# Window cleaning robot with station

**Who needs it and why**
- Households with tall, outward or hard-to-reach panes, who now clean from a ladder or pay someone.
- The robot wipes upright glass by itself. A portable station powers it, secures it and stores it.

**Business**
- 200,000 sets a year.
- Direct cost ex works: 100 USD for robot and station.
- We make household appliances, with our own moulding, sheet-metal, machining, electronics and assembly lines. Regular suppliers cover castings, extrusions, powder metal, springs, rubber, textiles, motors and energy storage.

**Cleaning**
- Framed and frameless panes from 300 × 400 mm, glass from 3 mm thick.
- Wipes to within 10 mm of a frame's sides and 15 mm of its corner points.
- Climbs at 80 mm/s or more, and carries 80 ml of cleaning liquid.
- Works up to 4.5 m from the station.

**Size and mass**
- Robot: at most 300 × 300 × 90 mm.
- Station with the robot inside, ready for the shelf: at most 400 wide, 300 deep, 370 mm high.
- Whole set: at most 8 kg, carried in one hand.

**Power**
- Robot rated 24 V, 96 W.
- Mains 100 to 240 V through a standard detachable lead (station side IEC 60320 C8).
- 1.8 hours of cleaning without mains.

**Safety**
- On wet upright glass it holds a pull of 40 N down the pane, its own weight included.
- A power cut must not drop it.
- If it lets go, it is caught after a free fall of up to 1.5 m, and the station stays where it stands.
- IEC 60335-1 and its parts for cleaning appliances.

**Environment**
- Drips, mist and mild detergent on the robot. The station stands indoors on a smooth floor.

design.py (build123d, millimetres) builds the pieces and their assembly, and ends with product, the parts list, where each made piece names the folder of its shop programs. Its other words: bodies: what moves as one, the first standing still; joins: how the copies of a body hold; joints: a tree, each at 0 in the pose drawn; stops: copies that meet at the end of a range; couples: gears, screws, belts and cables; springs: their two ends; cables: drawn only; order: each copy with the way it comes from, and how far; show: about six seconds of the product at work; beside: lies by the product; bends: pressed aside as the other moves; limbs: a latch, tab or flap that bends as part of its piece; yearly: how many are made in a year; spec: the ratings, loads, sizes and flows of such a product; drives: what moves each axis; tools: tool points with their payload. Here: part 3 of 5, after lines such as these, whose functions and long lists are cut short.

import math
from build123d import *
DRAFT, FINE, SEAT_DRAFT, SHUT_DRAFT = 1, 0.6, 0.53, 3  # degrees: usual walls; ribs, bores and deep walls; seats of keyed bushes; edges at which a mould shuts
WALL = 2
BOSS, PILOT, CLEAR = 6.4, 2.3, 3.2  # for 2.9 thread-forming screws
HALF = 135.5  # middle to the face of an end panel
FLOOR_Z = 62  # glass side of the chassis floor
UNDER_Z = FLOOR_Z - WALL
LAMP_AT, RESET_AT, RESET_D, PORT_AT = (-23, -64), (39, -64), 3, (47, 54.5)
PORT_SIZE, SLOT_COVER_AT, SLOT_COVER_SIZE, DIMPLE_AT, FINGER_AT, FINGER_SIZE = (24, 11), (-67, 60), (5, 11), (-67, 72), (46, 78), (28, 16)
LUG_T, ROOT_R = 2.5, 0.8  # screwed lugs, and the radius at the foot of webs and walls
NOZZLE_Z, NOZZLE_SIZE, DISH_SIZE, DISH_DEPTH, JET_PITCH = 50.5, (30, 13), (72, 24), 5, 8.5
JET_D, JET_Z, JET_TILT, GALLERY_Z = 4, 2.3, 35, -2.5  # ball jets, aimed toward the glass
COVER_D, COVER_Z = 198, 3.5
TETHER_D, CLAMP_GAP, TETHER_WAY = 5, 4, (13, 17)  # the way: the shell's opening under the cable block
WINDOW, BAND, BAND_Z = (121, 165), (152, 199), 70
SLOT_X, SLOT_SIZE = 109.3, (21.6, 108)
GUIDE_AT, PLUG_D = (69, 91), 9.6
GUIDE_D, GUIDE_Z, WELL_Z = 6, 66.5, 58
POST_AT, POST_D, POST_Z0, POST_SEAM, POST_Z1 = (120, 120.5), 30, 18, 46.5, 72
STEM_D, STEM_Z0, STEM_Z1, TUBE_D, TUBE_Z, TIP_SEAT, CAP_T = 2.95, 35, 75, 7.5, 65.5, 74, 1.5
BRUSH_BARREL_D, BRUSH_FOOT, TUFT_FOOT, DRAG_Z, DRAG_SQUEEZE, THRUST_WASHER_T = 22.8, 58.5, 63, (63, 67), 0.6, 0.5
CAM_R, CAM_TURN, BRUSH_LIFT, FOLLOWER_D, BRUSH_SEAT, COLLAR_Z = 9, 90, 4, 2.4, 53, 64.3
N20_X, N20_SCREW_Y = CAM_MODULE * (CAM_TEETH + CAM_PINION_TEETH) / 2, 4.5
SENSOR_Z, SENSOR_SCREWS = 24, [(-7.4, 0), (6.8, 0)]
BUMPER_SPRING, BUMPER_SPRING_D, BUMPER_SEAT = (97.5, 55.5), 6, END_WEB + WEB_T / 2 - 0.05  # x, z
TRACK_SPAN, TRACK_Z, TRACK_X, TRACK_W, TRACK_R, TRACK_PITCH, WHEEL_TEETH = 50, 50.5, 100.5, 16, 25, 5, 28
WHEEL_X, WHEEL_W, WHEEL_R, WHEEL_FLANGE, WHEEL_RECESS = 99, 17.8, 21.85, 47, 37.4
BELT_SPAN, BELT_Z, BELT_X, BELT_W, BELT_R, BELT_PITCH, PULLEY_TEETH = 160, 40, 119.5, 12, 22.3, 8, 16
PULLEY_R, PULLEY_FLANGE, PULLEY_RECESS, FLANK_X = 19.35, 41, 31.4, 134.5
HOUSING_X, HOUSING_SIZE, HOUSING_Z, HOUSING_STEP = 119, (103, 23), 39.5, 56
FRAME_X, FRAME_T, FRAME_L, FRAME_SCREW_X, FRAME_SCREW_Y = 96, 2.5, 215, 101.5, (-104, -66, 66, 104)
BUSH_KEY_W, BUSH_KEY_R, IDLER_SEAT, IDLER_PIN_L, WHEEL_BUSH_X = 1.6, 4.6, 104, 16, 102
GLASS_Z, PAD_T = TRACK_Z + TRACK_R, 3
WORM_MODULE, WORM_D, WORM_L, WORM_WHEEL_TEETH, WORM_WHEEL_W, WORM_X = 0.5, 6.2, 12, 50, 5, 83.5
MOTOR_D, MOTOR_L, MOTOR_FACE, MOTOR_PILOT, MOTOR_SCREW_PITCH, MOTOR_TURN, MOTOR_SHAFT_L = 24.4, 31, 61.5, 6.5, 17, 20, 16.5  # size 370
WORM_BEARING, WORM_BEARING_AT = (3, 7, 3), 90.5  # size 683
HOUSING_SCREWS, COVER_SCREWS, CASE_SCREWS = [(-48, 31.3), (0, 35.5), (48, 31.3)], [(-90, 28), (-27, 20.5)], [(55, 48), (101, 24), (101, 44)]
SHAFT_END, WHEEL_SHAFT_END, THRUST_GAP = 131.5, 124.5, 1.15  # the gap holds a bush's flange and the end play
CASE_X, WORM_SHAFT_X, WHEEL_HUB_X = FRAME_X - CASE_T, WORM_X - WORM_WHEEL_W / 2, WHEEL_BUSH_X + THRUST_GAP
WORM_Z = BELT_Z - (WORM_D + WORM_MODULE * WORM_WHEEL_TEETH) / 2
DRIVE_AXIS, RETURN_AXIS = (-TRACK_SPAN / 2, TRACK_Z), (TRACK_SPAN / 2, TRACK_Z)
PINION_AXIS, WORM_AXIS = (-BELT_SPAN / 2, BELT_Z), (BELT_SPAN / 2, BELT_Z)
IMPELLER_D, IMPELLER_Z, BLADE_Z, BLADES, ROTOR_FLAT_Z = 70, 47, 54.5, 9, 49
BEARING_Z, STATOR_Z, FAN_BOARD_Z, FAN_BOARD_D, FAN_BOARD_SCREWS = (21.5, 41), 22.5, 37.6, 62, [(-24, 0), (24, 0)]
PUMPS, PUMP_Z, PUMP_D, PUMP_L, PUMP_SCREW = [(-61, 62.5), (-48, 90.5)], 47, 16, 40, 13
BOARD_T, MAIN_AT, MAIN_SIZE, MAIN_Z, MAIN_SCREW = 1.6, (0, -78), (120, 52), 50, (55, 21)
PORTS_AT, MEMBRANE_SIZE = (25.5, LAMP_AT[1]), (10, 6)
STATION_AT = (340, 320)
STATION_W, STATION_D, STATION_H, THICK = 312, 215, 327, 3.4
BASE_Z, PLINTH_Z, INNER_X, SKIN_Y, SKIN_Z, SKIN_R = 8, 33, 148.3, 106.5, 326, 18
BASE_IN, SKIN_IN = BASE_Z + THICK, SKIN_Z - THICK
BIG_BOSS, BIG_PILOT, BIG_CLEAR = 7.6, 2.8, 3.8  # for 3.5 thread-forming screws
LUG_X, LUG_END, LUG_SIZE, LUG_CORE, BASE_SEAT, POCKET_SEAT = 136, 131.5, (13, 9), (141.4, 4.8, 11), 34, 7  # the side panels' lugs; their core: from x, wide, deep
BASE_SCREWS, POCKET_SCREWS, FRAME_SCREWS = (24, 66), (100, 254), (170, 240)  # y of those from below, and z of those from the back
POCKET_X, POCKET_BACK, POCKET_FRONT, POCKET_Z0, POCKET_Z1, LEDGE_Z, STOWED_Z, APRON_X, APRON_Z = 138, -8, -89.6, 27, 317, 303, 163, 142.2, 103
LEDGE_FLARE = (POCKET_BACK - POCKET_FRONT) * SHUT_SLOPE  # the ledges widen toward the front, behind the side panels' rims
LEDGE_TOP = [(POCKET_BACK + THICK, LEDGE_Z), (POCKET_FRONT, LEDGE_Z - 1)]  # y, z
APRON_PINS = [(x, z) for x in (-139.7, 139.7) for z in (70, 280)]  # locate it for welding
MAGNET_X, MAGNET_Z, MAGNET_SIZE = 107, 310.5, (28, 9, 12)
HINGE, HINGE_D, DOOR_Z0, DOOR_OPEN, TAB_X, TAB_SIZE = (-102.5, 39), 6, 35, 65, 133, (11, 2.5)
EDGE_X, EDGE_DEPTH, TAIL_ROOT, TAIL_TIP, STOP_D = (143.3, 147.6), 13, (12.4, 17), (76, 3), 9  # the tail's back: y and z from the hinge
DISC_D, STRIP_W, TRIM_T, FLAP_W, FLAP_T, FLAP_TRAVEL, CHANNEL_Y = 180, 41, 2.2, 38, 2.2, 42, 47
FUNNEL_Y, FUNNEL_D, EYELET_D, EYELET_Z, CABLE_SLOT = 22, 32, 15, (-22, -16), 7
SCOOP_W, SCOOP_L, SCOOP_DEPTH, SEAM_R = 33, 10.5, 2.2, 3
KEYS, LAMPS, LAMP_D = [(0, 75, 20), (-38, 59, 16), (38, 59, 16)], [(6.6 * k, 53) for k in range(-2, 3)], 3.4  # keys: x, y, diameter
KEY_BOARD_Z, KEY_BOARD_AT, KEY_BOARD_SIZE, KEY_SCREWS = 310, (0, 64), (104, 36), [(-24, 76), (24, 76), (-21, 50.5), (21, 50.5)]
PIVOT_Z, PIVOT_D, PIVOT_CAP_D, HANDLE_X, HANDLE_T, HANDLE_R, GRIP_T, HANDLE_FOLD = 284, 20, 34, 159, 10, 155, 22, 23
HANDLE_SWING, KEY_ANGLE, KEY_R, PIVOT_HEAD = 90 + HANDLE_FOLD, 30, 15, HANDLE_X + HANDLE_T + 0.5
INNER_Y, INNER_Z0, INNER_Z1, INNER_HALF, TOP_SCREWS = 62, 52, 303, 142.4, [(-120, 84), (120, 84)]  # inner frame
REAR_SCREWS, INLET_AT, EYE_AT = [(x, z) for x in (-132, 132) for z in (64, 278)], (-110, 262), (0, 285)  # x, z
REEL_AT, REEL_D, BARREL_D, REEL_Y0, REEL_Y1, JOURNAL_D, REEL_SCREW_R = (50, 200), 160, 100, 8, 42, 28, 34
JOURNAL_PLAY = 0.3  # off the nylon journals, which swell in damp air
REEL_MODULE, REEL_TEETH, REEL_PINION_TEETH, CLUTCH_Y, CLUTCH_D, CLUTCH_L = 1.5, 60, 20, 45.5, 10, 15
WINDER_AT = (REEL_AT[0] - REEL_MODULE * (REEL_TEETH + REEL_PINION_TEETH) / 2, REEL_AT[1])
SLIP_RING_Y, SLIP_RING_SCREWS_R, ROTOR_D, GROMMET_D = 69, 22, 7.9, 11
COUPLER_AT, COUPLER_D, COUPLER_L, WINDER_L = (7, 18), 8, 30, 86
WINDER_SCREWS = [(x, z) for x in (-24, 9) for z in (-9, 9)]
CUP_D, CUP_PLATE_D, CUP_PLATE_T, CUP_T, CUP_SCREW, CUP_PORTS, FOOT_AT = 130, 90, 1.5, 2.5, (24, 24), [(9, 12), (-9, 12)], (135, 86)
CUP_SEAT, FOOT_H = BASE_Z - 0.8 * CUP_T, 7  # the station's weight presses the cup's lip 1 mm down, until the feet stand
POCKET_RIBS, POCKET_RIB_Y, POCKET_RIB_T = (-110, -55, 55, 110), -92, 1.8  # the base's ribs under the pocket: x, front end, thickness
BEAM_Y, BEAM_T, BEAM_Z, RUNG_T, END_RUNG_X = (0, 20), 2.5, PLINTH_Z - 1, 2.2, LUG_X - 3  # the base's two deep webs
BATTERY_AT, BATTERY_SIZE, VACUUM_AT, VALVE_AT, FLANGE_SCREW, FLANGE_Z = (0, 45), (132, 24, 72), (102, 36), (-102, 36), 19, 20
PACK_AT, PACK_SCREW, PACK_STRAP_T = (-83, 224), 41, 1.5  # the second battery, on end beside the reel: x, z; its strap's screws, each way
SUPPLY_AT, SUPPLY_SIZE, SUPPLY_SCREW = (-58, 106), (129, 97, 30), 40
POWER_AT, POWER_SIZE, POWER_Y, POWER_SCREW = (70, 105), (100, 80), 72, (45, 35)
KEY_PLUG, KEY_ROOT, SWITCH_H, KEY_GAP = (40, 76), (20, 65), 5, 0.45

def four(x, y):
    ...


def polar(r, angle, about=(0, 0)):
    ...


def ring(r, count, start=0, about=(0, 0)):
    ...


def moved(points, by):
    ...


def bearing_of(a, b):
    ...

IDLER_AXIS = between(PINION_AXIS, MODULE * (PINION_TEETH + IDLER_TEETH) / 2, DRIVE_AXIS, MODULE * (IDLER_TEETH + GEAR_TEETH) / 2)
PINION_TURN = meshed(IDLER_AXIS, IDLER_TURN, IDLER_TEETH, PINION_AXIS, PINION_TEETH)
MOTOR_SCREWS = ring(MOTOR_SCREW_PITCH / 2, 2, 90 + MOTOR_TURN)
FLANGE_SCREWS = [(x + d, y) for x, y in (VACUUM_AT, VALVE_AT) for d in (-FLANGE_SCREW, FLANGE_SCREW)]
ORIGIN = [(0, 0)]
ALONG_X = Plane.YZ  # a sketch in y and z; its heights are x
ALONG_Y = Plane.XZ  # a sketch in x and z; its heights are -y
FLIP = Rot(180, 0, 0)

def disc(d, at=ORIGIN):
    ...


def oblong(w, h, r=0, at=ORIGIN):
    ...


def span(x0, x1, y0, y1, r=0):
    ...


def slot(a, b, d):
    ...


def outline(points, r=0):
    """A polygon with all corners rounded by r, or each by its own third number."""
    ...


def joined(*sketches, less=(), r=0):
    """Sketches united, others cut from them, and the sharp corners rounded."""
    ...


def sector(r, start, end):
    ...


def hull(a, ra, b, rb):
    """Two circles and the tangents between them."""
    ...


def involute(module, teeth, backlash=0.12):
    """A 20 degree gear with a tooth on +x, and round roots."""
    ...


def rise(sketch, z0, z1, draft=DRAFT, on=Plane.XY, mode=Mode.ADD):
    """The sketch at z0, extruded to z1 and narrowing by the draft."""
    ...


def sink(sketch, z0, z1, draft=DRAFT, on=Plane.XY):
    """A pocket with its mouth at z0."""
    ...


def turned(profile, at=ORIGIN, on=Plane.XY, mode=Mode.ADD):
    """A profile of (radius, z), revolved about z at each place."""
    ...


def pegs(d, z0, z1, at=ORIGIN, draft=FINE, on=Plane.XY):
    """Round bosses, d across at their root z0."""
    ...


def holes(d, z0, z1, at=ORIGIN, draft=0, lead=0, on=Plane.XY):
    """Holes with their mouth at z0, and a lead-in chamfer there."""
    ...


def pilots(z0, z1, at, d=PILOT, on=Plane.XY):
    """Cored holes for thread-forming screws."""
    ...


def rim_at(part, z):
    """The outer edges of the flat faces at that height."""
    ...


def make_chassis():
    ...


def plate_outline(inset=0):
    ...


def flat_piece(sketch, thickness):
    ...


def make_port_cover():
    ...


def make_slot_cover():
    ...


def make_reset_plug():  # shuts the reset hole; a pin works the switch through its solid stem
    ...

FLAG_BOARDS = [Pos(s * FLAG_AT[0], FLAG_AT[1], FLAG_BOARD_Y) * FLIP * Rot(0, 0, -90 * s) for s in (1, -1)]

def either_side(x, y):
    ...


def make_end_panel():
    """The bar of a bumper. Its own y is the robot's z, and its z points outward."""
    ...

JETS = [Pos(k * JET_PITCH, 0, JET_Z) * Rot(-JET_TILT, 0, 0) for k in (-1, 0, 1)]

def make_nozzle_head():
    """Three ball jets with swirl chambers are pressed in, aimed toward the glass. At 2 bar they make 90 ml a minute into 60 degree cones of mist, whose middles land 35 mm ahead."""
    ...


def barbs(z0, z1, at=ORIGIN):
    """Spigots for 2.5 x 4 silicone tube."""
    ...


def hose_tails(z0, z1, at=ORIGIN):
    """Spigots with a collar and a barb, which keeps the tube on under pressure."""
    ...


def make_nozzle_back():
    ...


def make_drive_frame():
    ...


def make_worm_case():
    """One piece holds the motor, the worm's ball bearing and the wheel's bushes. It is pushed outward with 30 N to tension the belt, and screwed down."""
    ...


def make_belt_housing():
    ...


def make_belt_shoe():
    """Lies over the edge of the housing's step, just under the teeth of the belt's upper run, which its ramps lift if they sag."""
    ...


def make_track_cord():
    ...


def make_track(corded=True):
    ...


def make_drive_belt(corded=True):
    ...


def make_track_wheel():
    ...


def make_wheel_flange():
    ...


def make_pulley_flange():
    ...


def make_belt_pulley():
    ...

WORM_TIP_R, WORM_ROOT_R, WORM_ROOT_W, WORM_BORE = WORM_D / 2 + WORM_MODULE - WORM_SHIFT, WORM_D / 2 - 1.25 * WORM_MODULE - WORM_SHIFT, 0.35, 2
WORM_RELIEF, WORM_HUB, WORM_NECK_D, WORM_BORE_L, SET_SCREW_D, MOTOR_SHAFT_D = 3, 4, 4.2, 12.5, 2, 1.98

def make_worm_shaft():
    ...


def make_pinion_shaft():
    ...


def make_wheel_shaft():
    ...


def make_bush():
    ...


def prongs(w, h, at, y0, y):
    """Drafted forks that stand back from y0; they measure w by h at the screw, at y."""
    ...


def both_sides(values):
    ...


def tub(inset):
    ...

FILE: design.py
def make_station_base():
    cup_screws, (w, d, _) = four(*CUP_SCREW), BATTERY_SIZE
    with BuildPart() as base:
        add(tub(0))
        add(tub(THICK), mode=Mode.SUBTRACT)
        # Ribs under the pocket, and the battery's cradle
        rise(joined(*(span(x - POCKET_RIB_T / 2, x + POCKET_RIB_T / 2, POCKET_RIB_Y, BEAM_Y[0]) for x in POCKET_RIBS)), BASE_IN, POCKET_Z0 - THICK - 1, FINE)
        rise(oblong(w + 4.6, d + 4.6, 3, [BATTERY_AT]), BASE_IN, 32, FINE)
        sink(oblong(w + 0.8, d + 0.8, 1, [BATTERY_AT]), 32, BASE_IN, FINE)
        # Two deep webs, braced by rungs, carry the floor cup's pull to the front screw tubes
        rungs = (*POCKET_RIBS, -CUP_SCREW[0], CUP_SCREW[0], -END_RUNG_X, END_RUNG_X)
        rise(oblong(2 * LUG_X, BEAM_T, 0, [(0, y) for y in BEAM_Y]), BASE_IN, BEAM_Z, FINE)
        rise(joined(*(span(x - RUNG_T / 2, x + RUNG_T / 2, *BEAM_Y) for x in rungs)), BASE_IN, BEAM_Z - 1, FINE)
        # Ribs from the floor cup to the walls, its blind bosses and air ports, and seats of pump and valve
        rise(oblong(2 * LUG_X, 2, 0, [(0, -CUP_SCREW[1])]), BASE_IN, FLANGE_Z - 0.5, FINE)
        rise(joined(*(span(x - 1, x + 1, -100, BATTERY_AT[1] - d / 2 - 1) for x in (-CUP_SCREW[0], CUP_SCREW[0]))), BASE_IN, FLANGE_Z - 1, FINE)
        pegs(BIG_BOSS, BASE_IN, 21, cup_screws)
        pegs(BOSS, BASE_Z, CUP_SEAT, cup_screws)  # they let the plate squeeze the cup by a fifth
        pilots(CUP_SEAT, 18.5, cup_screws)
        barbs(BASE_IN, 20, CUP_PORTS)
        holes(1.3, BASE_Z, 20, CUP_PORTS, FINE)
        pegs(BOSS, BASE_IN, FLANGE_Z, FLANGE_SCREWS)
        pilots(FLANGE_Z, BASE_IN, FLANGE_SCREWS)
        # Tubes for the screws by which it hangs from the side panels
        pegs(12, BASE_IN, BASE_SEAT, both_sides(BASE_SCREWS))
        holes(7.6, BASE_Z, BASE_SEAT - THICK, both_sides(BASE_SCREWS), FINE)
        holes(BIG_CLEAR, BASE_SEAT, BASE_Z, both_sides(BASE_SCREWS))
    return base.part


def side_outline(inset=0):
    with BuildSketch() as sketch:
        add(span(inset - STATION_D / 2, STATION_D / 2 - inset, PLINTH_Z + inset, STATION_H - inset))
        fillet(sketch.vertices().group_by(Axis.Y)[-1], SKIN_R + 1 - inset)
        fillet(sketch.vertices().group_by(Axis.Y)[0], 0.6)
    return sketch.sketch


def keyed(play):
    """Section of a handle pivot, with its key along the middle of the handle's swing."""
    middle = HANDLE_SWING / 2 - HANDLE_FOLD
    return Rot(0, 0, middle) * joined(disc(PIVOT_D + play), sector(KEY_R + play / 2, -KEY_ANGLE / 2 - 2 * play, KEY_ANGLE / 2 + 2 * play))


def door_stop():
    """Where the side panel's pin meets the back of the door's tail, 5 mm from its tip, when the door is open."""
    along = bearing_of(TAIL_TIP, TAIL_ROOT)
    shut = polar(STOP_D / 2, along - 90, polar(5, along, TAIL_TIP))
    return polar(math.hypot(*shut), bearing_of((0, 0), shut) + DOOR_OPEN, HINGE)


def lug_cores(places):
    x, across, _ = LUG_CORE
    return joined(*(span(x, STATION_W / 2 - THICK - 0.2, at - across / 2, at + across / 2, 0.8) for at in places))


def make_right_side_panel():
    face, inside, pivot = STATION_W / 2, STATION_W / 2 - THICK, [(0, PIVOT_Z)]
    with BuildPart() as panel:
        rise(side_outline(), INNER_X, face, on=ALONG_X)
        fillet([e for e in panel.faces().sort_by(Axis.X)[-1].edges() if e.center().Z > PLINTH_Z + 5], 0.4)
        sink(side_outline(THICK), INNER_X, inside, on=ALONG_X)
        # Collar and keyed socket of the handle
        pegs(44, face, HANDLE_X - 0.4, pivot, 5, ALONG_X)
        holes(38, inside, HANDLE_X - 3.4, pivot, 5, on=ALONG_X)
        rise(Pos(0, PIVOT_Z) * keyed(5.2), HANDLE_X - 3.4, INNER_X, FINE, ALONG_X)
        pegs(BIG_BOSS + 0.6, INNER_X, 139.5, pivot, on=ALONG_X)
        sink(Pos(0, PIVOT_Z) * keyed(0.3), HANDLE_X - 0.4, 150.5, FINE, ALONG_X)
        pilots(150.5, 139.5, pivot, BIG_PILOT, ALONG_X)
        # Socket and stop of the door, ledge under the top panel and ribs
        rise(span(HINGE[0] - 3.8, HINGE[0] + 7, HINGE[1] - 4.5, HINGE[1] + 7, 1), inside, INNER_X, on=ALONG_X)
        pegs(STOP_D + 0.1, inside, EDGE_X[0], [door_stop()], on=ALONG_X)
        holes(STOP_D - 4.6, EDGE_X[0], inside, [door_stop()], FINE, on=ALONG_X)
        holes(HINGE_D + 0.3, INNER_X, inside, [HINGE], lead=0.3, on=ALONG_X)
        rise(span(8, 70, SKIN_IN - 2.2, SKIN_IN + 0.05), inside, 144, FINE, ALONG_X)
        rise(oblong(200, 1.6, 0, [(0, z) for z in (75, 135, 205)]), inside, INNER_X, on=ALONG_X)
        rise(span(-85, -20, PLINTH_Z - 5, PLINTH_Z + 1), INNER_X, INNER_X + THICK, 0, ALONG_X)
        # Lugs for screws from the open back and from below: flat ones for the pocket, cored ones for the inner frame and the base
        more, (long, wide), deep = 2 * (inside - LUG_X) * math.tan(math.radians(FINE)), LUG_SIZE, LUG_CORE[2]
        rise(oblong(THICK + more, 18, 0, [(POCKET_SEAT + THICK / 2, z) for z in POCKET_SCREWS]), inside, LUG_END, FINE, ALONG_X)
        holes(BIG_CLEAR, 1 - POCKET_SEAT, -1 - POCKET_SEAT - THICK, [(LUG_X, z) for z in POCKET_SCREWS], on=ALONG_Y)
        rise(oblong(long + more, wide, 0, [(INNER_Y - long / 2, z) for z in FRAME_SCREWS]), inside, LUG_END, FINE, ALONG_X)
        sink(lug_cores(FRAME_SCREWS), -INNER_Y - 0.5, deep - INNER_Y, FINE, ALONG_Y)
        sink(oblong(10, LUG_CORE[1] + 0.6, 0, [(STATION_D / 2, z) for z in FRAME_SCREWS]), INNER_X, inside, on=ALONG_X)  # the cores leave here; tabs of the rear cover fill the notches
        pilots(-INNER_Y - 0.05, deep - INNER_Y, [(LUG_X, z) for z in FRAME_SCREWS], BIG_PILOT, ALONG_Y)
        rise(oblong(wide, long + more, 0, [(y, BASE_SEAT + long / 2) for y in BASE_SCREWS]), inside, LUG_END, FINE, ALONG_X)
        sink(lug_cores(BASE_SCREWS), PLINTH_Z - 0.5, BASE_SEAT + deep, FINE)
        pilots(BASE_SEAT - 0.05, BASE_SEAT + deep, [(LUG_X, y) for y in BASE_SCREWS], BIG_PILOT)
    return panel.part


def make_left_side_panel():
    with BuildPart() as panel:
        add(mirror(make_right_side_panel(), Plane.YZ, mode=Mode.PRIVATE))
    return panel.part


def ledges():
    """Beside the pocket's mouth; they fall toward the front."""
    half = INNER_X - 0.4
    edge = [(half + LEDGE_FLARE, POCKET_FRONT), (half, POCKET_BACK), (half, POCKET_BACK + THICK)]
    with BuildPart() as part:
        rise(outline(LEDGE_TOP + moved(LEDGE_TOP[::-1], (0, -THICK))), -200, 200, 0, ALONG_X)
        rise(outline(edge + [(-x, y) for x, y in edge[::-1]]), 0, STATION_H, 0, mode=Mode.INTERSECT)
    return part.part


def make_robot_pocket():
    """Open at the front and the top; the stowed robot stands in it with its glass side to the back wall."""
    front, back, half = -POCKET_FRONT, -POCKET_BACK, INNER_X - 0.4
    rear, reel, catches, top = back - THICK, [REEL_AT], [(-MAGNET_X, MAGNET_Z), (MAGNET_X, MAGNET_Z)], ledges()
    with BuildPart() as hollow:
        rise(span(-POCKET_X, POCKET_X, POCKET_Z0, 360, 2), front, back, FINE, ALONG_Y)
        fillet(hollow.faces().sort_by(Axis.Y)[-1].edges(), 1)
    with BuildPart() as pocket:
        rise(span(-POCKET_X - THICK, POCKET_X + THICK, POCKET_Z0 - THICK, LEDGE_Z - 2), front, rear, FINE, ALONG_Y)
        flange = joined(span(-APRON_X, APRON_X, POCKET_Z0 - THICK, LEDGE_Z - 2), span(-half, half, door_stop()[1] + STOP_D, LEDGE_Z - 2))  # the door's tails pass beside its lower part
        rise(flange, front, front - THICK, 0, ALONG_Y)
        add(top)
        rise(span(-half, half, LEDGE_Z - THICK, POCKET_Z1), back, rear, 0, ALONG_Y)
        add(hollow.part, mode=Mode.SUBTRACT)
        rise(oblong(MAGNET_SIZE[0] + 4, MAGNET_SIZE[1] + 3.8, 1.5, catches), rear, back - MAGNET_SIZE[2] - 2, FINE, ALONG_Y)
        sink(oblong(MAGNET_SIZE[0] + 0.35, MAGNET_SIZE[1] + 0.35, 0, catches), back, back - MAGNET_SIZE[2], FINE, ALONG_Y)
        sink(slot((0, POCKET_Z1 - 5), (0, POCKET_Z1 + 9), CABLE_SLOT), back, rear, 0, ALONG_Y)  # cable notch
        # Bosses for the side panels, the guard that keeps loose turns on the reel, and the seat of its front bush
        pegs(BIG_BOSS, rear, -POCKET_SEAT, both_sides(POCKET_SCREWS), on=ALONG_Y)
        pilots(-POCKET_SEAT, rear, both_sides(POCKET_SCREWS), BIG_PILOT, ALONG_Y)
        r, rim, root = REEL_D / 2, -REEL_Y1 - 2, 1
        turned([(r + 6, back - 1), (r + 6, rear), (r + 3.7, rear, root), (r + 3.15, rim), (r + 1.5, rim), (r + 0.95, rear, root), (r - 1.4, rear), (r - 1.4, back - 1)], reel, ALONG_Y)
        sink(Pos(*REEL_AT) * joined(sector(r + 8, 115, 150), less=[disc(REEL_D - 10)]), rim, rear, FINE, ALONG_Y)
        pegs(2.2, front, front + 3, APRON_PINS, 1, ALONG_Y)
        pegs(JOURNAL_D + 9, rear, -3.8, reel, on=ALONG_Y)
        holes(JOURNAL_D + 4, -3.8, rear, reel, FINE, 0.4, ALONG_Y)
    return pocket.part


def make_pocket_apron():
    """Keeps the stowed robot in."""
    front = -POCKET_FRONT
    with BuildPart() as apron:
        mouth = joined(span(-POCKET_X + 1, POCKET_X - 1, APRON_Z, 400), disc(COVER_D + 8, [(0, STOWED_Z)]), r=12)
        rise(joined(span(-APRON_X, APRON_X, POCKET_Z0 - THICK, LEDGE_Z - 1), less=[mouth]), front, front + THICK, 0, ALONG_Y)
        holes(2.3, front, front + THICK, APRON_PINS, lead=0.3, on=ALONG_Y)
    return apron.part


def skin_line(side, fall, inset=0):
    """Side view of the station, from the seam over the top and down the front (-1) or the back (1)."""
    with BuildSketch() as sketch:
        add(outline([(0, 0), (0, SKIN_Z - inset), (side * (SKIN_Y - inset), SKIN_Z - inset - (SKIN_Y - inset) * math.tan(math.radians(fall))), (side * (SKIN_Y - inset), 0)]))
        fillet(sketch.vertices().sort_by_distance((side * SKIN_Y, SKIN_Z))[0], SKIN_R - inset)
    return sketch.sketch


def skin(side, bottom, fall):
    """The section of a cover."""
    return joined(skin_line(side, fall), less=[skin_line(side, fall, THICK), span(-200, 200, -1, bottom), span(-0.3, 0.3, 0, 400)])


def quadrants(side, taper=0):
    """The two windows of the top disc on that side of the seam."""
    r, strip = DISC_D / 2, STRIP_W / 2
    return joined(disc(DISC_D), less=[span(-100, 100, 0, -side * 100), outline([(-strip, 0), (strip, 0), (strip + taper, side * r), (-strip - taper, side * r)])])


def rim_groove(side):
    """Carries the disc's rim on across the strip."""
    return joined(sector(DISC_D / 2, side * 90 - 16, side * 90 + 16), less=[disc(DISC_D - 2.4)])


def seam_corners(x, side):
    """What rounds the two corners of a cover at the seam."""
    return joined(*(span(s * (x - SEAM_R), s * (x + 2), -side, side * (0.3 + SEAM_R)) for s in (1, -1)), less=[disc(2 * SEAM_R, [(s * (x - SEAM_R), side * (0.3 + SEAM_R)) for s in (1, -1)])])


def nail_grip():
    """A shallow recess at the end of the door's strip."""
    return span(-SCOOP_W / 2, SCOOP_W / 2, -4, 3, 2)


def lamp_scoop(top):
    """The field of the lamps falls toward the flap, so that a finger gets behind its lip."""
    sink(outline([(CHANNEL_Y, top - SCOOP_DEPTH), (CHANNEL_Y + SCOOP_L, top), (CHANNEL_Y + SCOOP_L, top + 1), (CHANNEL_Y, top + 1)]), -SCOOP_W / 2, SCOOP_W / 2, 0, ALONG_X)


def door_edge(side):
    """A flange up the door's edge, and at its foot the tail that ends the swing."""
    inside, (root, tip) = THICK - SKIN_Y, moved([TAIL_ROOT, TAIL_TIP], HINGE)
    rim, top = inside + EDGE_DEPTH, LEDGE_Z - 8
    profile = [(inside, DOOR_Z0 - 1), (tip[0], DOOR_Z0 - 1), tip, (root[0] + 6, root[1] - 6 * (root[1] - tip[1]) / (tip[0] - root[0])), (rim, root[1] + 10), (rim, 150), (inside + 2, top), (inside, top + 1)]
    with BuildPart() as edge:
        rise(span(side * EDGE_X[0], side * EDGE_X[1], DOOR_Z0 + 0.3, LEDGE_Z), -inside, -tip[0] - 1, FINE, ALONG_Y)
        rise(outline(profile), -200, 200, 0, ALONG_X, Mode.INTERSECT)
    return edge.part


def make_door(grooved=True):
    half, edges = INNER_X - 0.4, [door_edge(s) for s in (1, -1)]
    with BuildPart() as door:
        rise(skin(-1, DOOR_Z0, FINE), -half, half, 0, ALONG_X)
        for s in (1, -1):
            sink(outline([(s * half, -SKIN_Y + THICK), (s * (half - 1), 0), (s * 160, 0), (s * 160, -SKIN_Y + THICK)]), 290, 330, 0)  # draft of the top's edges
            pegs(HINGE_D, s * (half - 2), s * (half + 4.1), [HINGE], 0, ALONG_X)
        add(edges)
        rise(oblong(TAB_SIZE[0], THICK - 0.6, 0, [(s * TAB_X, SKIN_Z - THICK / 2) for s in (1, -1)]), 0.3, -TAB_SIZE[1], 3, ALONG_Y)  # tabs centre it in the top panel
        sink(joined(quadrants(-1, 0.9), seam_corners(half - 1, -1)), 318, 330, 0)
        if grooved:
            sink(rim_groove(-1), SKIN_Z, SKIN_Z - 1.6, 0)
            sink(nail_grip(), SKIN_Z, SKIN_Z - 0.6, 0)
    return door.part


def make_top_panel():
    half = INNER_X - 0.4
    with BuildPart() as panel:
        rise(skin(1, SKIN_Z - SKIN_R, 0), -half, half, 0, ALONG_X)
        sink(joined(quadrants(1), span(-STRIP_W / 2, STRIP_W / 2, 0, CHANNEL_Y), seam_corners(half, 1)), 318, 330, 0)
        lamp_scoop(SKIN_Z)
        sink(oblong(TAB_SIZE[0] + 1.2, 2 * TAB_SIZE[1] + 1.2, 1, [(-TAB_X, 0), (TAB_X, 0)]), 318, 330, 0)
        sink(rim_groove(1), SKIN_Z, SKIN_Z - 0.7, 0)
        holes(KEYS[0][2] + 0.5, SKIN_Z, SKIN_IN, [KEYS[0][:2]], lead=0.8)
        holes(LAMP_D + 0.3, SKIN_Z, SKIN_IN, LAMPS)
        pegs(BIG_BOSS, SKIN_IN, INNER_Z1, TOP_SCREWS)
        pilots(INNER_Z1, SKIN_IN, TOP_SCREWS, BIG_PILOT)
    return panel.part


def trim(side, trough):
    """Both silver quadrants of one side, joined under the strip by the flap's trough. z = 0 lies against the cover's inside."""
    r = DISC_D / 2
    with BuildPart() as part:
        turned([(r - 7, 0), (r - 3, THICK + 0.3), (r - 0.7, THICK + 0.3), (r - 0.25, 0)])
        sink(joined(span(-100, 100, side * 0.3, -side * 100), span(-STRIP_W / 2 - 1.1, STRIP_W / 2 + 1.1, -100, 100)), 0, 5, 0)
        rise(joined(disc(DISC_D + 8), less=[span(-100, 100, side * 0.3, -side * 100), span(-100, 100, side * (SKIN_Y - SKIN_R), side * 100)]), 0, -TRIM_T, 0)
        rise(span(-FLAP_W / 2 - 2.4, FLAP_W / 2 + 2.4, side * 0.3, side * (trough + TRIM_T)), -TRIM_T, -FLAP_T - 0.3 - TRIM_T, 0)
        sink(span(-FLAP_W / 2 - 0.2, FLAP_W / 2 + 0.2, 0, side * trough), 0, -FLAP_T - 0.3, 0)
    return part.part


def make_door_trim():
    return trim(-1, FLAP_TRAVEL + 22)


def cable_slot():
    with BuildPart() as room:
        rise(span(-CABLE_SLOT / 2, CABLE_SLOT / 2, -2, FUNNEL_Y), -TRIM_T, EYELET_Z[1], SHUT_DRAFT)
    return room.part


def make_top_trim():
    floor, funnel, (foot, top), way = -FLAP_T - 0.3, [(0, FUNNEL_Y)], EYELET_Z, cable_slot()
    with BuildPart() as part:
        add(trim(1, CHANNEL_Y))
        turned([(0, floor - TRIM_T), (FUNNEL_D / 2, floor - TRIM_T), (EYELET_D / 2 + 2.2, -9), (EYELET_D / 2 + 2, foot), (0, foot)], funnel)
        turned([(0, floor), (FUNNEL_D / 2, floor), (EYELET_D / 2 + 0.1, -7.5), (EYELET_D / 2 - 0.1, top), (EYELET_D / 2, foot), (0, foot)], funnel, mode=Mode.SUBTRACT)
        # With the robot stowed, the cable drops into this slot, and runs under the door's trim to the pocket's notch
        add(way, mode=Mode.SUBTRACT)
        pegs(BOSS, -TRIM_T, KEY_BOARD_Z + BOARD_T - SKIN_IN, KEY_SCREWS)
        pilots(KEY_BOARD_Z + BOARD_T - SKIN_IN, -1.2, KEY_SCREWS)
        for x, y, d in KEYS:
            holes(d + 0.5, 0, -TRIM_T, [(x, y)], lead=0.4)
        holes(LAMP_D + 0.2, 0, -TRIM_T, LAMPS[2:3])  # the middle hole locates the light guide
        holes(LAMP_D + 0.5, 0, -TRIM_T, LAMPS[:2] + LAMPS[3:])
    return part.part


def make_cable_eyelet():
    """Pressed in from below; its flange takes the cable's pull. Two upright ribs in a V guide the cable."""
    r, bore, (foot, top) = EYELET_D / 2 + 0.03, COUPLER_D / 2 + 0.1, EYELET_Z
    with BuildPart() as eyelet:
        turned([(r - 0.4, top), (r - 0.1, top - 0.3), (r, foot), (r + 2, foot), (r + 2, foot - 1.5), (r - 1, foot - 1.5), (bore, foot + 1), (bore + 0.1, top)])
        rise(joined(*(slot(polar(5.9, a - 22), polar(5.9, a + 22), 2.4) for a in (35, 145))), top, -9.5)
        fillet(rim_at(eyelet, -9.5), 0.9)
    return eyelet.part


def make_cable_flap():
    lip = CHANNEL_Y - FLAP_TRAVEL
    with BuildPart() as flap:
        rise(span(-FLAP_W / 2, FLAP_W / 2, -FLAP_TRAVEL - 20, lip, 1.5), -FLAP_T - 0.2, -0.2, 0)
        rise(span(-FLAP_W / 2 + 2, FLAP_W / 2 - 2, -0.25, lip, 1), -0.2, THICK + 0.6, FINE)
        sink(span(-FLAP_W / 2 + 4, FLAP_W / 2 - 4, -4, lip - 2.2, 1.5), THICK + 0.6, -0.2, 3)
    return flap.part


def make_key_set():
    """Three keys on spring arms, which are welded under the trim."""
    low = -TRIM_T - 1
    with BuildPart() as keys:
        left, right = roots = [(s * KEY_ROOT[0], KEY_ROOT[1]) for s in (-1, 1)]
        bridge = [left, (-17, 59), (17, 59), right]
        arms = [slot(a, b, 3) for a, b in (*zip(bridge, bridge[1:]), (right, KEYS[0][:2]), (left, KEYS[1][:2]), (right, KEYS[2][:2]))]
        rise(joined(*arms, disc(8, roots), *(disc(d + 2, [(x, y)]) for x, y, d in KEYS)), low, -TRIM_T, 0)
        for (x, y, d), top in zip(KEYS, (THICK, 1, 1)):
            turned([(0, low), (d / 2, low), (d / 2 - 0.1, top - 0.4), (d / 2 - 0.9, top), (d / 4, top - 0.5), (0, top - 0.6)], [(x, y)])
            holes(d - 3, low, top - 2, [(x, y)], DRAFT)
            pegs(2.6, top - 2, KEY_BOARD_Z + BOARD_T + SWITCH_H + KEY_GAP - SKIN_IN, [(x, y)])
    return keys.part


def make_light_guide():
    with BuildPart() as guide:
        rise(oblong(32, 5, 1, [LAMPS[2]]), -TRIM_T, -TRIM_T - 1.6, 0)
        pegs(LAMP_D, -TRIM_T, THICK, LAMPS)
        lamp_scoop(THICK)
        pegs(LAMP_D - 0.4, -TRIM_T - 1.6, -9.5, LAMPS)
    return guide.part


KEEPER_W, KEEPER_T, KEEPER_LEG, KEEPER_DROP = 20, 1, 14, 16


def make_door_keeper():
    """An angle for the magnet: its top lies on z = 0 and its back on y = 0."""
    with BuildPart() as keeper:
        with BuildSketch(ALONG_X):
            add(outline([(0, 0), (0, -KEEPER_DROP), (-KEEPER_T, -KEEPER_DROP), (-KEEPER_T, -KEEPER_T), (-KEEPER_LEG, -KEEPER_T), (-KEEPER_LEG, 0)]))
        extrude(amount=KEEPER_W / 2, both=True)
        for at, r in ((0, 2 * KEEPER_T), (-KEEPER_T, KEEPER_T)):
            fillet(keeper.edges().filter_by(Axis.X).sort_by_distance((0, at, at))[0], r)
    return keeper.part


def make_rear_cover():
    outside, half = -SKIN_Y, INNER_X - 0.4
    with BuildPart() as cover:
        rise(span(-half, half, PLINTH_Z + 0.4, SKIN_Z - SKIN_R - 0.3, 1), outside + THICK, outside, 0, ALONG_Y)
        rise(oblong(STATION_W - 2 * THICK - 0.6, LUG_CORE[1], 0, [(0, z) for z in FRAME_SCREWS]), outside + THICK, outside, 0, ALONG_Y)
        pegs(12, outside + THICK, outside + THICK + 3, REAR_SCREWS, 3, ALONG_Y)
        holes(7.6, outside, outside + 3, REAR_SCREWS, DRAFT, on=ALONG_Y)
        holes(BIG_CLEAR, outside, outside + THICK + 3, REAR_SCREWS, on=ALONG_Y)
        holes(BIG_CLEAR, outside, outside + THICK, [EYE_AT], on=ALONG_Y)
        sink(oblong(24, 13, 2, [INLET_AT]), outside, outside + THICK, 0, ALONG_Y)
        sink(oblong(2.6, 26, 1.2, [(7 * k, z) for k in range(-14, 15) for z in (70, 160)]), outside, outside + THICK, 0, ALONG_Y)
    return cover.part

def make_inner_frame():
    front, rear, half = -INNER_Y, -INNER_Y - THICK, INNER_HALF
    tabs = [(x, INNER_Z1 - THICK / 2) for x, _ in TOP_SCREWS]
    with BuildPart() as frame:
        rise(span(-half, half, INNER_Z0, INNER_Z1 + 1, 4), front, rear, 0, ALONG_Y)
        # Holes for the side panels, and forks for the top panel
        holes(BIG_CLEAR, front, rear, both_sides(FRAME_SCREWS), on=ALONG_Y)
        prongs(16, THICK, tabs, -rear, TOP_SCREWS[0][1])
        # Bosses of the rear cover, the rope's eye, the power board and the slip ring
        for seat, at in ((SKIN_Y - THICK - 3, REAR_SCREWS), (SKIN_Y - THICK, [EYE_AT])):
            pegs(BIG_BOSS + 0.6, rear, -seat, at, on=ALONG_Y)
            pilots(-seat, 13 - seat, at, BIG_PILOT, ALONG_Y)
            holes(4, front, 15 - seat, at, DRAFT, on=ALONG_Y)
        for seat, at in ((POWER_Y, moved(four(*POWER_SCREW), POWER_AT)), (SLIP_RING_Y, ring(SLIP_RING_SCREWS_R, 3, 0, REEL_AT))):
            pegs(BOSS, rear, -seat, at, on=ALONG_Y)
            pilots(-seat, front, at, on=ALONG_Y)
        pegs(JOURNAL_D + 9, rear, -SLIP_RING_Y, [REEL_AT], on=ALONG_Y)
        holes(JOURNAL_D + 4, front, -SLIP_RING_Y, [REEL_AT], FINE, 0.4, ALONG_Y)
        # Cradle of the second battery, and bosses for its strap
        (long, thick, wide), strap_screws = BATTERY_SIZE, moved(either_side(PACK_SCREW, 0), PACK_AT)
        rise(oblong(wide + 4.6, long + 4.6, 3, [PACK_AT]), front, front + thick / 2, FINE, ALONG_Y)
        sink(oblong(wide + 0.8, long + 0.8, 1, [PACK_AT]), front + thick / 2, front, FINE, ALONG_Y)
        pegs(BIG_BOSS, front, front + thick, strap_screws, on=ALONG_Y)
        pilots(front + thick, front + thick - 10, strap_screws, on=ALONG_Y)
        holes(4, rear, front + thick - 11.5, strap_screws, DRAFT, on=ALONG_Y)
        # Guard of the winder's pinion, ribs, and two fingers that hold the first battery down
        rise(Pos(*WINDER_AT) * joined(sector(20.3, 50, 310), less=[disc(36)]), front, -CLUTCH_Y, FINE, ALONG_Y)
        rise(oblong(280, 1.8, 0, [(0, 160), (0, 232)]), rear, rear - 6, on=ALONG_Y)
        rise(oblong(2.4, 14, 0, [(x, BASE_IN + BATTERY_SIZE[2] + 7) for x in (-40, 40)]), front, -BATTERY_AT[1] + 6, FINE, ALONG_Y)
        holes(3.4, front, rear, moved(WINDER_SCREWS, WINDER_AT) + moved([(-SUPPLY_SCREW, 0), (SUPPLY_SCREW, 0)], SUPPLY_AT), on=ALONG_Y)
        holes(11, front, rear, [WINDER_AT], on=ALONG_Y)
    return frame.part


# ---------------------------------------------------------------- Station: handle
def handle_body(inset):
    """Its own y runs out along the arms, and z is half their width."""
    x0, x1 = HANDLE_X + inset, HANDLE_X + HANDLE_T - inset
    with BuildPart() as body:
        rise(span(-x1, x1, -80, HANDLE_R - inset, 28 - inset), 0, 21)
        sink(span(-x0 - 0.37, x0 + 0.37, -120, HANDLE_R - GRIP_T + inset + 0.37, 16 + inset), 21, 0)
        rise(hull((0, 0), 20 - inset, (HANDLE_R + 20, 0), 14 - inset), -200, 200, 0, ALONG_X, Mode.INTERSECT)
        if inset:
            fillet([e for e in body.edges() if e.center().Z > 9 and abs(e.tangent_at(0.5).Z) < 0.9 and e.length > HANDLE_T], 1.2)
    return body.part


def pivot_notch():
    """The sector's ends stop on the pivot's key."""
    swing = (HANDLE_SWING + KEY_ANGLE) / 2
    return joined(disc(PIVOT_D + 0.4), sector(KEY_R + 0.3, -swing, swing))


def make_handle_half():
    with BuildPart() as half:
        add(handle_body(0))
        add(handle_body(2.6), mode=Mode.SUBTRACT)
        # A pin and a socket locate the halves for welding
        pin, socket = ([(s * 70, HANDLE_R - GRIP_T / 2)] for s in (1, -1))
        pegs(6, 13, 0, pin + socket)
        pegs(3, 0, -3, pin, 2)
        holes(3.1, 0, 10, socket, FINE, 0.3)
        sink(pivot_notch(), -200, 200, 0, ALONG_X)
    return half.part


def make_handle_pivot():
    """Its own z points outward, and its key lies on x."""
    head = PIVOT_HEAD
    with BuildPart() as pivot:
        rise(joined(disc(PIVOT_D + 0.1), sector(KEY_R, -KEY_ANGLE / 2, KEY_ANGLE / 2)), head, 150.5, 0.5)
        pegs(PIVOT_CAP_D, head, head + 1.6, draft=0)
        holes(14, head + 1.6, 153, draft=FINE, lead=0.3)
        holes(BIG_CLEAR, 153, 150.5)
    return pivot.part


def make_pivot_cap():  # pressed in over the pivot's screw
    r = PIVOT_CAP_D / 2
    with BuildPart() as cap:
        turned([(0, 1.5), (r - 0.7, 1.5), (r, 0.8), (r, 0), (7.04, 0, 0.4), (7, -3.6), (6.5, -4), (5.7, -4), (5.6, 0, ROOT_R), (0, 0)])
    return cap.part


# ---------------------------------------------------------------- Station: reel and floor cup
def make_reel_drum():
    """Its own z is the station's y, as for all pieces of the reel."""
    back, screws = REEL_Y1 + 2.5, ring(REEL_SCREW_R, 3)
    with BuildPart() as drum:
        pegs(REEL_D, REEL_Y1, back, draft=0)
        pegs(BARREL_D, REEL_Y1, REEL_Y0)
        holes(BARREL_D - 5.6, REEL_Y0, REEL_Y1, draft=FINE, lead=0.4)
        rise(involute(REEL_MODULE, REEL_TEETH, 0.25), back, back + 8, 0)
        holes(REEL_MODULE * REEL_TEETH - 9, back + 8, back, draft=DRAFT)
        pegs(JOURNAL_D + 2.6, back, INNER_Y - 1.7)
        pegs(JOURNAL_D - JOURNAL_PLAY, INNER_Y - 1.7, SLIP_RING_Y - 0.4)
        holes(23.4, SLIP_RING_Y - 0.4, back, draft=FINE)
        holes(GROMMET_D, back, REEL_Y1)
        # The tether's coupler lies in this trough
        rise(oblong(COUPLER_L + 3.8, COUPLER_D + 3.8, 1.5, [COUPLER_AT]), REEL_Y1, REEL_Y1 - COUPLER_D, FINE)
        sink(joined(oblong(COUPLER_L + 0.4, COUPLER_D + 0.3, 0, [COUPLER_AT]), oblong(COUPLER_L + 6, TETHER_D + 0.6, 0, [COUPLER_AT])), REEL_Y1 - COUPLER_D, REEL_Y1, FINE)
        pegs(BOSS + 1, REEL_Y1, REEL_Y0, screws)
        pilots(REEL_Y0, REEL_Y0 + 9, screws)
        holes(4.2, back, REEL_Y0 + 11, screws, DRAFT)
        sink(span(-55, -28, -40, -8), REEL_Y0, REEL_Y0 + 9, 3)  # the cable enters here and is tied round a boss
    return drum.part


def make_reel_flange():
    front = REEL_Y0 - 2.5
    with BuildPart() as flange:
        pegs(REEL_D, front, REEL_Y0, draft=0)
        pegs(JOURNAL_D - JOURNAL_PLAY, front, -3.5)
        holes(23, -3.5, front, draft=FINE)
        rise(joined(disc(BARREL_D - 6), less=[disc(BARREL_D - 9), span(-55, -28, -40, -8)]), REEL_Y0, REEL_Y0 + 2, 0)
        rise(oblong(14, 2.2, 0, [COUPLER_AT]), REEL_Y0, REEL_Y1 - COUPLER_D - 0.05, FINE)  # keeps the coupler in its trough
        holes(CLEAR, front, REEL_Y0, ring(REEL_SCREW_R, 3))
    return flange.part


def make_reel_bush():
    r = JOURNAL_D / 2
    with BuildPart() as bush:
        turned([(r + 0.1, 1.5), (r + 4, 1.5), (r + 4, 0), (r + 2.04, 0), (r + 1.97, -6.6), (r + 1.6, -7), (r + 0.02, -7)])
    return bush.part


def make_reel_pinion():
    with BuildPart() as pinion:
        rise(involute(REEL_MODULE, REEL_PINION_TEETH, 0.25), CLUTCH_Y + 1.5, CLUTCH_Y + 7, 0)
        holes(CLUTCH_D + 0.15, CLUTCH_Y + 1.5, CLUTCH_Y + 7, lead=0.3)
        holes(2.6, CLUTCH_Y + 1.5, CLUTCH_Y + 7, ring(9, 10))
    return pinion.part


CLUTCH_FLANGE, CLUTCH_BORE, CLUTCH_FLAT = 20, 6, 2.5  # the winder's D-shaft is 6 x 5.5


def d_section(play=0):
    return joined(disc(CLUTCH_BORE - 2 * play), less=[span(CLUTCH_FLAT - play, CLUTCH_BORE, -CLUTCH_BORE, CLUTCH_BORE)])


def make_clutch_hub():
    """The pinion lies between this flange and a wave washer under an M10 nut. The nut is set until it slips at 1.2 N m, and then glued."""
    r = CLUTCH_D / 2
    with BuildPart() as hub:
        turned([(0, 0), (CLUTCH_FLANGE / 2, 0), (CLUTCH_FLANGE / 2, 1.5), (r, 1.5), (r, CLUTCH_L - 0.8), (r - 0.8, CLUTCH_L), (0, CLUTCH_L)])
        sink(d_section(), CLUTCH_L, 0, 0)  # slides onto the shaft's flat, with retaining compound
    return hub.part


def make_floor_cup():
    r, under = CUP_D / 2, BASE_Z - CUP_T
    with BuildPart() as cup:
        turned([(0, BASE_Z), (r - 11, BASE_Z), (r - 7, 6.4), (r, 0.8), (r, 0), (r - 2, 0), (r - 10, under - 0.6), (r - 12, under), (0, under)])
        # Under suction these pads land on the floor, before the screws' heads can
        pads = joined(*(sector(r - 12.5, a + 3, a + 42) for a in range(0, 360, 45)), less=[disc(CUP_PLATE_D + 1.5)], r=1)
        rise(pads, under + 0.5, BASE_Z - FOOT_H, 0)
        holes(BOSS - 0.3, BASE_Z, under, four(*CUP_SCREW))
        holes(3, BASE_Z, under, CUP_PORTS)
    return cup.part


def make_cup_plate():
    return flat_piece(joined(disc(CUP_PLATE_D), less=[disc(CLEAR, four(*CUP_SCREW) + CUP_PORTS)]), CUP_PLATE_T)


def make_battery_strap():
    return flat_piece(joined(oblong(2 * PACK_SCREW + 9, 12, 3), less=[disc(CLEAR, either_side(PACK_SCREW, 0))]), PACK_STRAP_T)


def make_wiping_pad():
    slots = oblong(*SLOT_SIZE, 2.5, [(-SLOT_X, 0), (SLOT_X, 0)])
    return flat_piece(joined(plate_outline(), less=[oblong(*BAND, 8), slots]), PAD_T)


# ---------------------------------------------------------------- Bought parts
def rod(*steps):
    """Round steps of (diameter, from, to) along z."""
    with BuildPart() as part:
        for d, z0, z1 in steps:
            pegs(d, z0, z1, draft=0)
    return part.part


def tube(outer, inner, z0, z1):
    with BuildPart() as part:
        turned([(inner / 2, z0), (outer / 2, z0), (outer / 2, z1), (inner / 2, z1)])
    return part.part


def screw(d, length, tapping=True):
    head, high = (1.9 * d, 0.83 * d) if tapping else (min(2 * d, 5.6), 0.8 * d)
    point = [(0.1 * d, -length), (d / 2, 0.8 * d - length)] if tapping else [(d / 2, -length)]
    with BuildPart() as part:
        turned([(0, -length), *point, (d / 2, 0), (head / 2, 0), (head / 2, 0.55 * high), (0.33 * head, high), (0, high)])
        sink(joined(oblong(d, 0.24 * d), oblong(0.24 * d, d)), high, 0.4 * high, 0)
    return part.part


def make_set_screw():
    with BuildPart() as part:
        turned([(0, -3), (0.75, -3), (SET_SCREW_D / 2, -2.75), (SET_SCREW_D / 2, 0), (0, 0)])
        with BuildSketch():
            RegularPolygon(0.45, 6, major_radius=False)
        extrude(amount=-1.2, mode=Mode.SUBTRACT)
    return part.part


def make_track_motor():
    """Size 370: its face on z = 0, the Hall encoder on its tail."""
    with BuildPart() as motor:
        add(rod((MOTOR_D, -MOTOR_L, 0), (MOTOR_PILOT - 0.1, 0, 1.6), (21, -MOTOR_L - 8, -MOTOR_L)))
        holes(WORM_BORE + 0.1, 1.6, -MOTOR_L)
        holes(3, 0, -4, MOTOR_SCREWS)
    return motor.part


def make_brush_motor():
    """N20 gearmotor: its face on z = 0."""
    with BuildPart() as motor:
        rise(oblong(10, 12, 0.6), 0, -9, 0)
        rise(joined(disc(12), less=[oblong(4, 14, 0, [(-7, 0), (7, 0)])]), -9, -24, 0)
        pegs(4, 0, 0.7, draft=0)
        holes(3.05, 0.7, -8)
        holes(1.6, 0, -2.5, [(0, -N20_SCREW_Y), (0, N20_SCREW_Y)])
    return motor.part


def make_brush_motor_shaft():
    with BuildPart() as part:
        pegs(3, -7.95, 9, draft=0)
        sink(span(-2, 2, 1, 2), 2.5, 9, 0)
    return part.part


def make_optical_switch():
    """Type ITR9608, with a 5 mm slot."""
    with BuildPart() as switch:
        rise(oblong(6, 13), 0, 10.8, 0)
        sink(oblong(6, 5), 10.8, 3, 0)
    return switch.part


def make_fan_stator():
    with BuildPart() as stator:
        rise(joined(disc(23), less=[disc(12.3), *(slot(polar(9, a), polar(13, a), 2) for a in range(0, 360, 40))]), STATOR_Z + 1, STATOR_Z + 10, 0)
    return stator.part


def make_fan_rotor():
    low = BEARING_Z[0]
    with BuildPart() as rotor:
        turned([(0, low - 3.5), (14, low - 3.5), (14, STATOR_Z + 10), (11.8, STATOR_Z + 10), (11.8, low - 2), (2.8, low - 2), (2.8, low), (2, low), (2, 53), (0, 53)])
        sink(span(1.5, 3, -2, 2), 53, ROTOR_FLAT_Z, 0)
    return rotor.part


def make_spray_pump():
    with BuildPart() as pump:
        pegs(PUMP_D, -PUMP_L / 2, PUMP_L / 2, draft=0)
        hose_tails(PUMP_L / 2, PUMP_L / 2 + 6, [(-4, 0), (4, 0)])
    return pump.part


def flanged(sketch, height):
    """A pump or valve that stands on a foot with two holes."""
    with BuildPart() as unit:
        rise(joined(slot((-FLANGE_SCREW, 0), (FLANGE_SCREW, 0), 10), less=[disc(CLEAR, ring(FLANGE_SCREW, 2))]), 0, 2, 0)
        rise(sketch, 0, height, 0)
        barbs(height, height + 8, [(-4, 0), (4, 0)])
    return unit.part


def make_power_supply():
    w, h, d = SUPPLY_SIZE
    with BuildPart() as supply:
        rise(oblong(w, h, 1), 0, d, 0)
        holes(3, 0, 6, ring(SUPPLY_SCREW, 2))
    return supply.part


def make_winder():
    """Bevel gearmotor: its face on z = 0, the output on the z axis, brake and encoder on the motor's tail."""
    with BuildPart() as winder:
        rise(span(-33, 13, -16, 16, 2), 0, 22, 0)
        pegs(MOTOR_D, -33, -WINDER_L, [(3, 12.6)], 0, ALONG_X)
        holes(CLUTCH_BORE + 0.1, 0, 15)
        holes(3, 0, 6, WINDER_SCREWS)
    return winder.part


def make_winder_shaft():
    with BuildPart() as shaft_end:
        rise(d_section(0.015), CLUTCH_Y + 1, CLUTCH_Y + CLUTCH_L, 0)
        pegs(CLUTCH_BORE - 0.03, CLUTCH_Y + CLUTCH_L, INNER_Y + THICK + 14.95, draft=0)
    return shaft_end.part


def make_slip_ring():
    with BuildPart() as slip_ring:
        add(rod((22, -22, 0), (52, 0, 2.4)))
        holes(8, -22, -8)
        holes(CLEAR, 0, 2.4, ring(SLIP_RING_SCREWS_R, 3))
    return slip_ring.part


def make_grommet():
    """It turns the slip ring's rotor, and leaves the reel's loads to the bushes."""
    bore, groove = ROTOR_D / 2 - 0.2, GROMMET_D / 2 + 0.1
    with BuildPart() as grommet:
        turned([(bore, -1.2), (7, -1.2), (7, 0), (groove, 0), (groove, 2.5), (7, 2.5), (7, 3.7), (bore, 3.7)])
    return grommet.part


def make_ball_jet():
    with BuildPart() as jet:
        Sphere(JET_D / 2)
        turned([(0, JET_D), (JET_D, JET_D), (JET_D, 1.8), (0.15, 1.8), (0.15, 1.5), (0.7, 0.9), (0.7, -JET_D), (0, -JET_D)], mode=Mode.SUBTRACT)
    return jet.part


def make_clutch_nut():
    with BuildPart() as nut:
        with BuildSketch():
            RegularPolygon(8, 6, major_radius=False)
            Circle(CLUTCH_D / 2, mode=Mode.SUBTRACT)
        extrude(amount=5)
    return nut.part


def make_mains_inlet():
    """IEC 60320 C8."""
    with BuildPart() as inlet:
        rise(oblong(27, 16, 2), 0, 1.5, 0)
        rise(oblong(23.8, 12.8, 2), 0, -18, 0)
        # A sprung arm at each end, whose barb catches behind the cover
        for s in (1, -1):
            rise(outline([(s * 11.5, -THICK - 0.05), (s * 12.5, -THICK - 0.05), (s * 11.9, -THICK - 3), (s * 11.5, -THICK - 3)]), -3, 3, 0, ALONG_Y)
            sink(span(s * 10, s * 10.9, -7, 7), 0, -15, 0)
            sink(span(s * 10, s * 13, -7, 7), 0, -0.5, 0)
        sink(disc(9.4, ring(4.3, 2)), 1.5, -14, 0)
        pegs(2.36, -14, -4, ring(4.3, 2), 0)
    return inlet.part


def make_rope_eye():
    with BuildPart() as eye:
        turned([(0, -13), (0.4, -13), (1.75, -10.2), (1.75, 0), (4.5, 0), (4.5, 1.5), (1.75, 1.5), (1.75, 4), (0, 4)])
        with Locations(Pos(0, 0, 9.5) * Rot(90, 0, 0)):
            Torus(6, 1.6)
    return eye.part


def make_carabiner():
    with BuildPart() as carabiner:
        rise(joined(hull((0, 0), 11, (38, 0), 18), less=[hull((0, 0), 5, (38, 0), 12)]), 0, 6, 0)
        fillet(carabiner.edges().group_by(Axis.Z)[0] + carabiner.edges().group_by(Axis.Z)[-1], 2.5)
    return carabiner.part


# Coil springs: wire, outside diameter, active coils, free and fitted length
SPRINGS = {"plate": (0.8, 16, 2.5, 16, BAND_Z - WALL - WELL_Z), "plunger": (0.4, 6.6, 5, 12.5, TIP_SEAT - TUBE_Z), "brush": (0.5, 10.6, 4, 15, COLLAR_Z - BRUSH_SEAT - THRUST_WASHER_T),
           "bumper": (0.5, BUMPER_SPRING_D, 14, 35, HALF - WALL - BUMPER_SEAT)}


def spring(kind):
    wire, outer, _, _, fitted = SPRINGS[kind]
    return tube(outer, outer - 2 * wire, 0, fitted)


def make_plate_spring():
    return spring("plate")


def make_plunger_spring():
    return spring("plunger")


def make_brush_spring():
    return spring("brush")


def make_bumper_spring():  # two push each bumper out with 5.5 N, four times its weight
    return spring("bumper")


# ---------------------------------------------------------------- Assembly
HALF_TURNS = [Rot(0, 0, 0), Rot(0, 0, 180)]
CASSETTES = [turn * ALONG_X.location for turn in HALF_TURNS]
ENDS = [turn * ALONG_Y.location for turn in HALF_TURNS]
CORNERS = [Pos(x, y) * Rot(0, 0, 180 if x > 0 else 0) for x, y in four(*POST_AT)]
SCRUBBING = CORNERS  # every corner has a brush
BUMPER_OF = {1: 1, 2: 2, 3: 2, 4: 1}  # the bumper that carries each corner
FLAG_SENSORS = [ENDS[end - 1] * FLAG_BOARDS[(k + 1) % 2] for k, end in BUMPER_OF.items()]
SENSORS = [corner * Pos(0, 0, SENSOR_Z) for corner in CORNERS] + FLAG_SENSORS
MOTORS = [side * Plane((MOTOR_FACE, WORM_Z, WORM_X), x_dir=(0, 0, 1), z_dir=(1, 0, 0)).location for side in CASSETTES]
STATION = Pos(*STATION_AT)
LID, DOOR_TOP = STATION * Pos(0, 0, SKIN_IN), STATION * Pos(0, 0, SKIN_IN) * Rot(FINE, 0, 0)
PIVOTS = [STATION * Plane((0, 0, PIVOT_Z), x_dir=(0, *polar(1, HANDLE_SWING / 2 - HANDLE_FOLD)), z_dir=(s, 0, 0)).location for s in (1, -1)]
CARABINER_AT = (-150, 190)
BATTERIES = [STATION * Pos(*BATTERY_AT, BASE_IN), STATION * Pos(PACK_AT[0] - BATTERY_SIZE[2] / 2, INNER_Y - BATTERY_SIZE[1] / 2, PACK_AT[1]) * Rot(0, 90, 0)]


def rearward(x, z, y=0):
    """A place in the station with its own z toward the back."""
    return STATION * Pos(x, y, z) * Rot(-90, 0, 0)


if __name__ == "__main__":
    short, usual, long, small, big = screw(2.9, 8), screw(2.9, 9.5), screw(2.9, 13), screw(2.2, 6.5), screw(3.5, 13)
    bush, wheel, pulley, wheel_shaft = make_bush(), make_track_wheel(), make_belt_pulley(), make_wheel_shaft()
    pulleys, wheels, guides = [PINION_AXIS, WORM_AXIS], [DRIVE_AXIS, RETURN_AXIS], four(*GUIDE_AT)
    each = lambda places, part: [place * part for place in places]
    at = lambda points, z, turn=Rot(0, 0, 0): [Pos(x, y, z) * turn for x, y in points]
    within = lambda frames, places: [frame * place for frame in frames for place in places]
    reel, winder = rearward(*REEL_AT), rearward(*WINDER_AT)
    worms = within(MOTORS, at(ORIGIN, WORM_AXIS[0] - MOTOR_FACE, Rot(0, 0, 90)))
    nozzles = within(ENDS, at([(0, NOZZLE_Z)], HALF - DISH_DEPTH - WALL))
    bore, outer, wide = WORM_BEARING
    assembly = Compound(children=[
        Pos(0, 0, 0) * make_chassis(),  # Chassis-1
        *each(ENDS, make_end_panel()),  # End panel
        *each(nozzles, make_nozzle_head()),  # Nozzle head
        *each(within(nozzles, JETS), make_ball_jet()),  # Ball jet
        *each(within(nozzles, at(ORIGIN, GALLERY_Z - 1.3)), make_nozzle_back()),  # Nozzle back
        *each(within(ENDS, at(either_side(*BUMPER_SPRING), BUMPER_SEAT)), make_bumper_spring()),  # Bumper spring
        Pos(*PORT_AT, FLOOR_Z) * make_port_cover(),  # Port cover-1
        Pos(*SLOT_COVER_AT, FLOOR_Z) * make_slot_cover(),  # Slot cover-1
        Pos(*RESET_AT, FLOOR_Z) * make_reset_plug(),  # Reset plug-1
        Pos(*PORTS_AT, UNDER_Z - 0.3) * flat_piece(oblong(*MEMBRANE_SIZE, 1), 0.3),  # Port membrane-1
        # Track cassettes, right and left
        *each(CASSETTES, make_drive_frame()),  # Drive frame
        *each(CASSETTES, make_worm_case()),  # Worm case
        *each(within(CASSETTES, at([PINION_AXIS], FRAME_X, FLIP) + at([WORM_AXIS], CASE_X, FLIP) + at(pulleys, HOUSING_X - 1) + at(wheels, WHEEL_BUSH_X) + at(wheels, HOUSING_X + 0.2, FLIP)), bush),  # Bush
        *each(within(CASSETTES, at([IDLER_AXIS], IDLER_SEAT - IDLER_PIN_L)), rod((4, 0, IDLER_PIN_L))),  # Idler pin
        *each(within(CASSETTES, at(wheels, WHEEL_SHAFT_END, FLIP)), wheel_shaft),  # Wheel shaft
        *each(within(CASSETTES, at(wheels, 0)), wheel),  # Track wheel
        *each(within(CASSETTES, at(wheels, WHEEL_X + WHEEL_W)), make_wheel_flange()),  # Wheel flange
        *each(within(CASSETTES, at([(0, TRACK_Z)], TRACK_X)), make_track()),  # Track
        *each(within(CASSETTES, at([(0, TRACK_Z)], TRACK_X)), make_track_cord()),  # Track cord
        *each(CASSETTES, make_belt_housing()),  # Belt housing
        *each(within(CASSETTES, at([(-4, HOUSING_STEP + 1)], FLANK_X - 4)), make_belt_shoe()),  # Belt shoe
        *each(within(CASSETTES, at(HOUSING_SCREWS, HOUSING_X - WALL, FLIP)), usual),  # Housing screw
        *each(within(CASSETTES, at([PINION_AXIS], SHAFT_END, Rot(0, 0, PINION_TURN) * FLIP)), make_pinion_shaft()),  # Pinion shaft
        *each(within(CASSETTES, at([WORM_AXIS], SHAFT_END, FLIP)), make_worm_shaft()),  # Worm shaft
        *each(within(CASSETTES, at(pulleys, 0)), pulley),  # Belt pulley
        *each(within(CASSETTES, at(pulleys, HOUSING_X + 0.15, FLIP)), make_pulley_flange()),  # Pulley flange
        *each(within(CASSETTES, at([(0, BELT_Z)], BELT_X)), make_drive_belt()),  # Drive belt
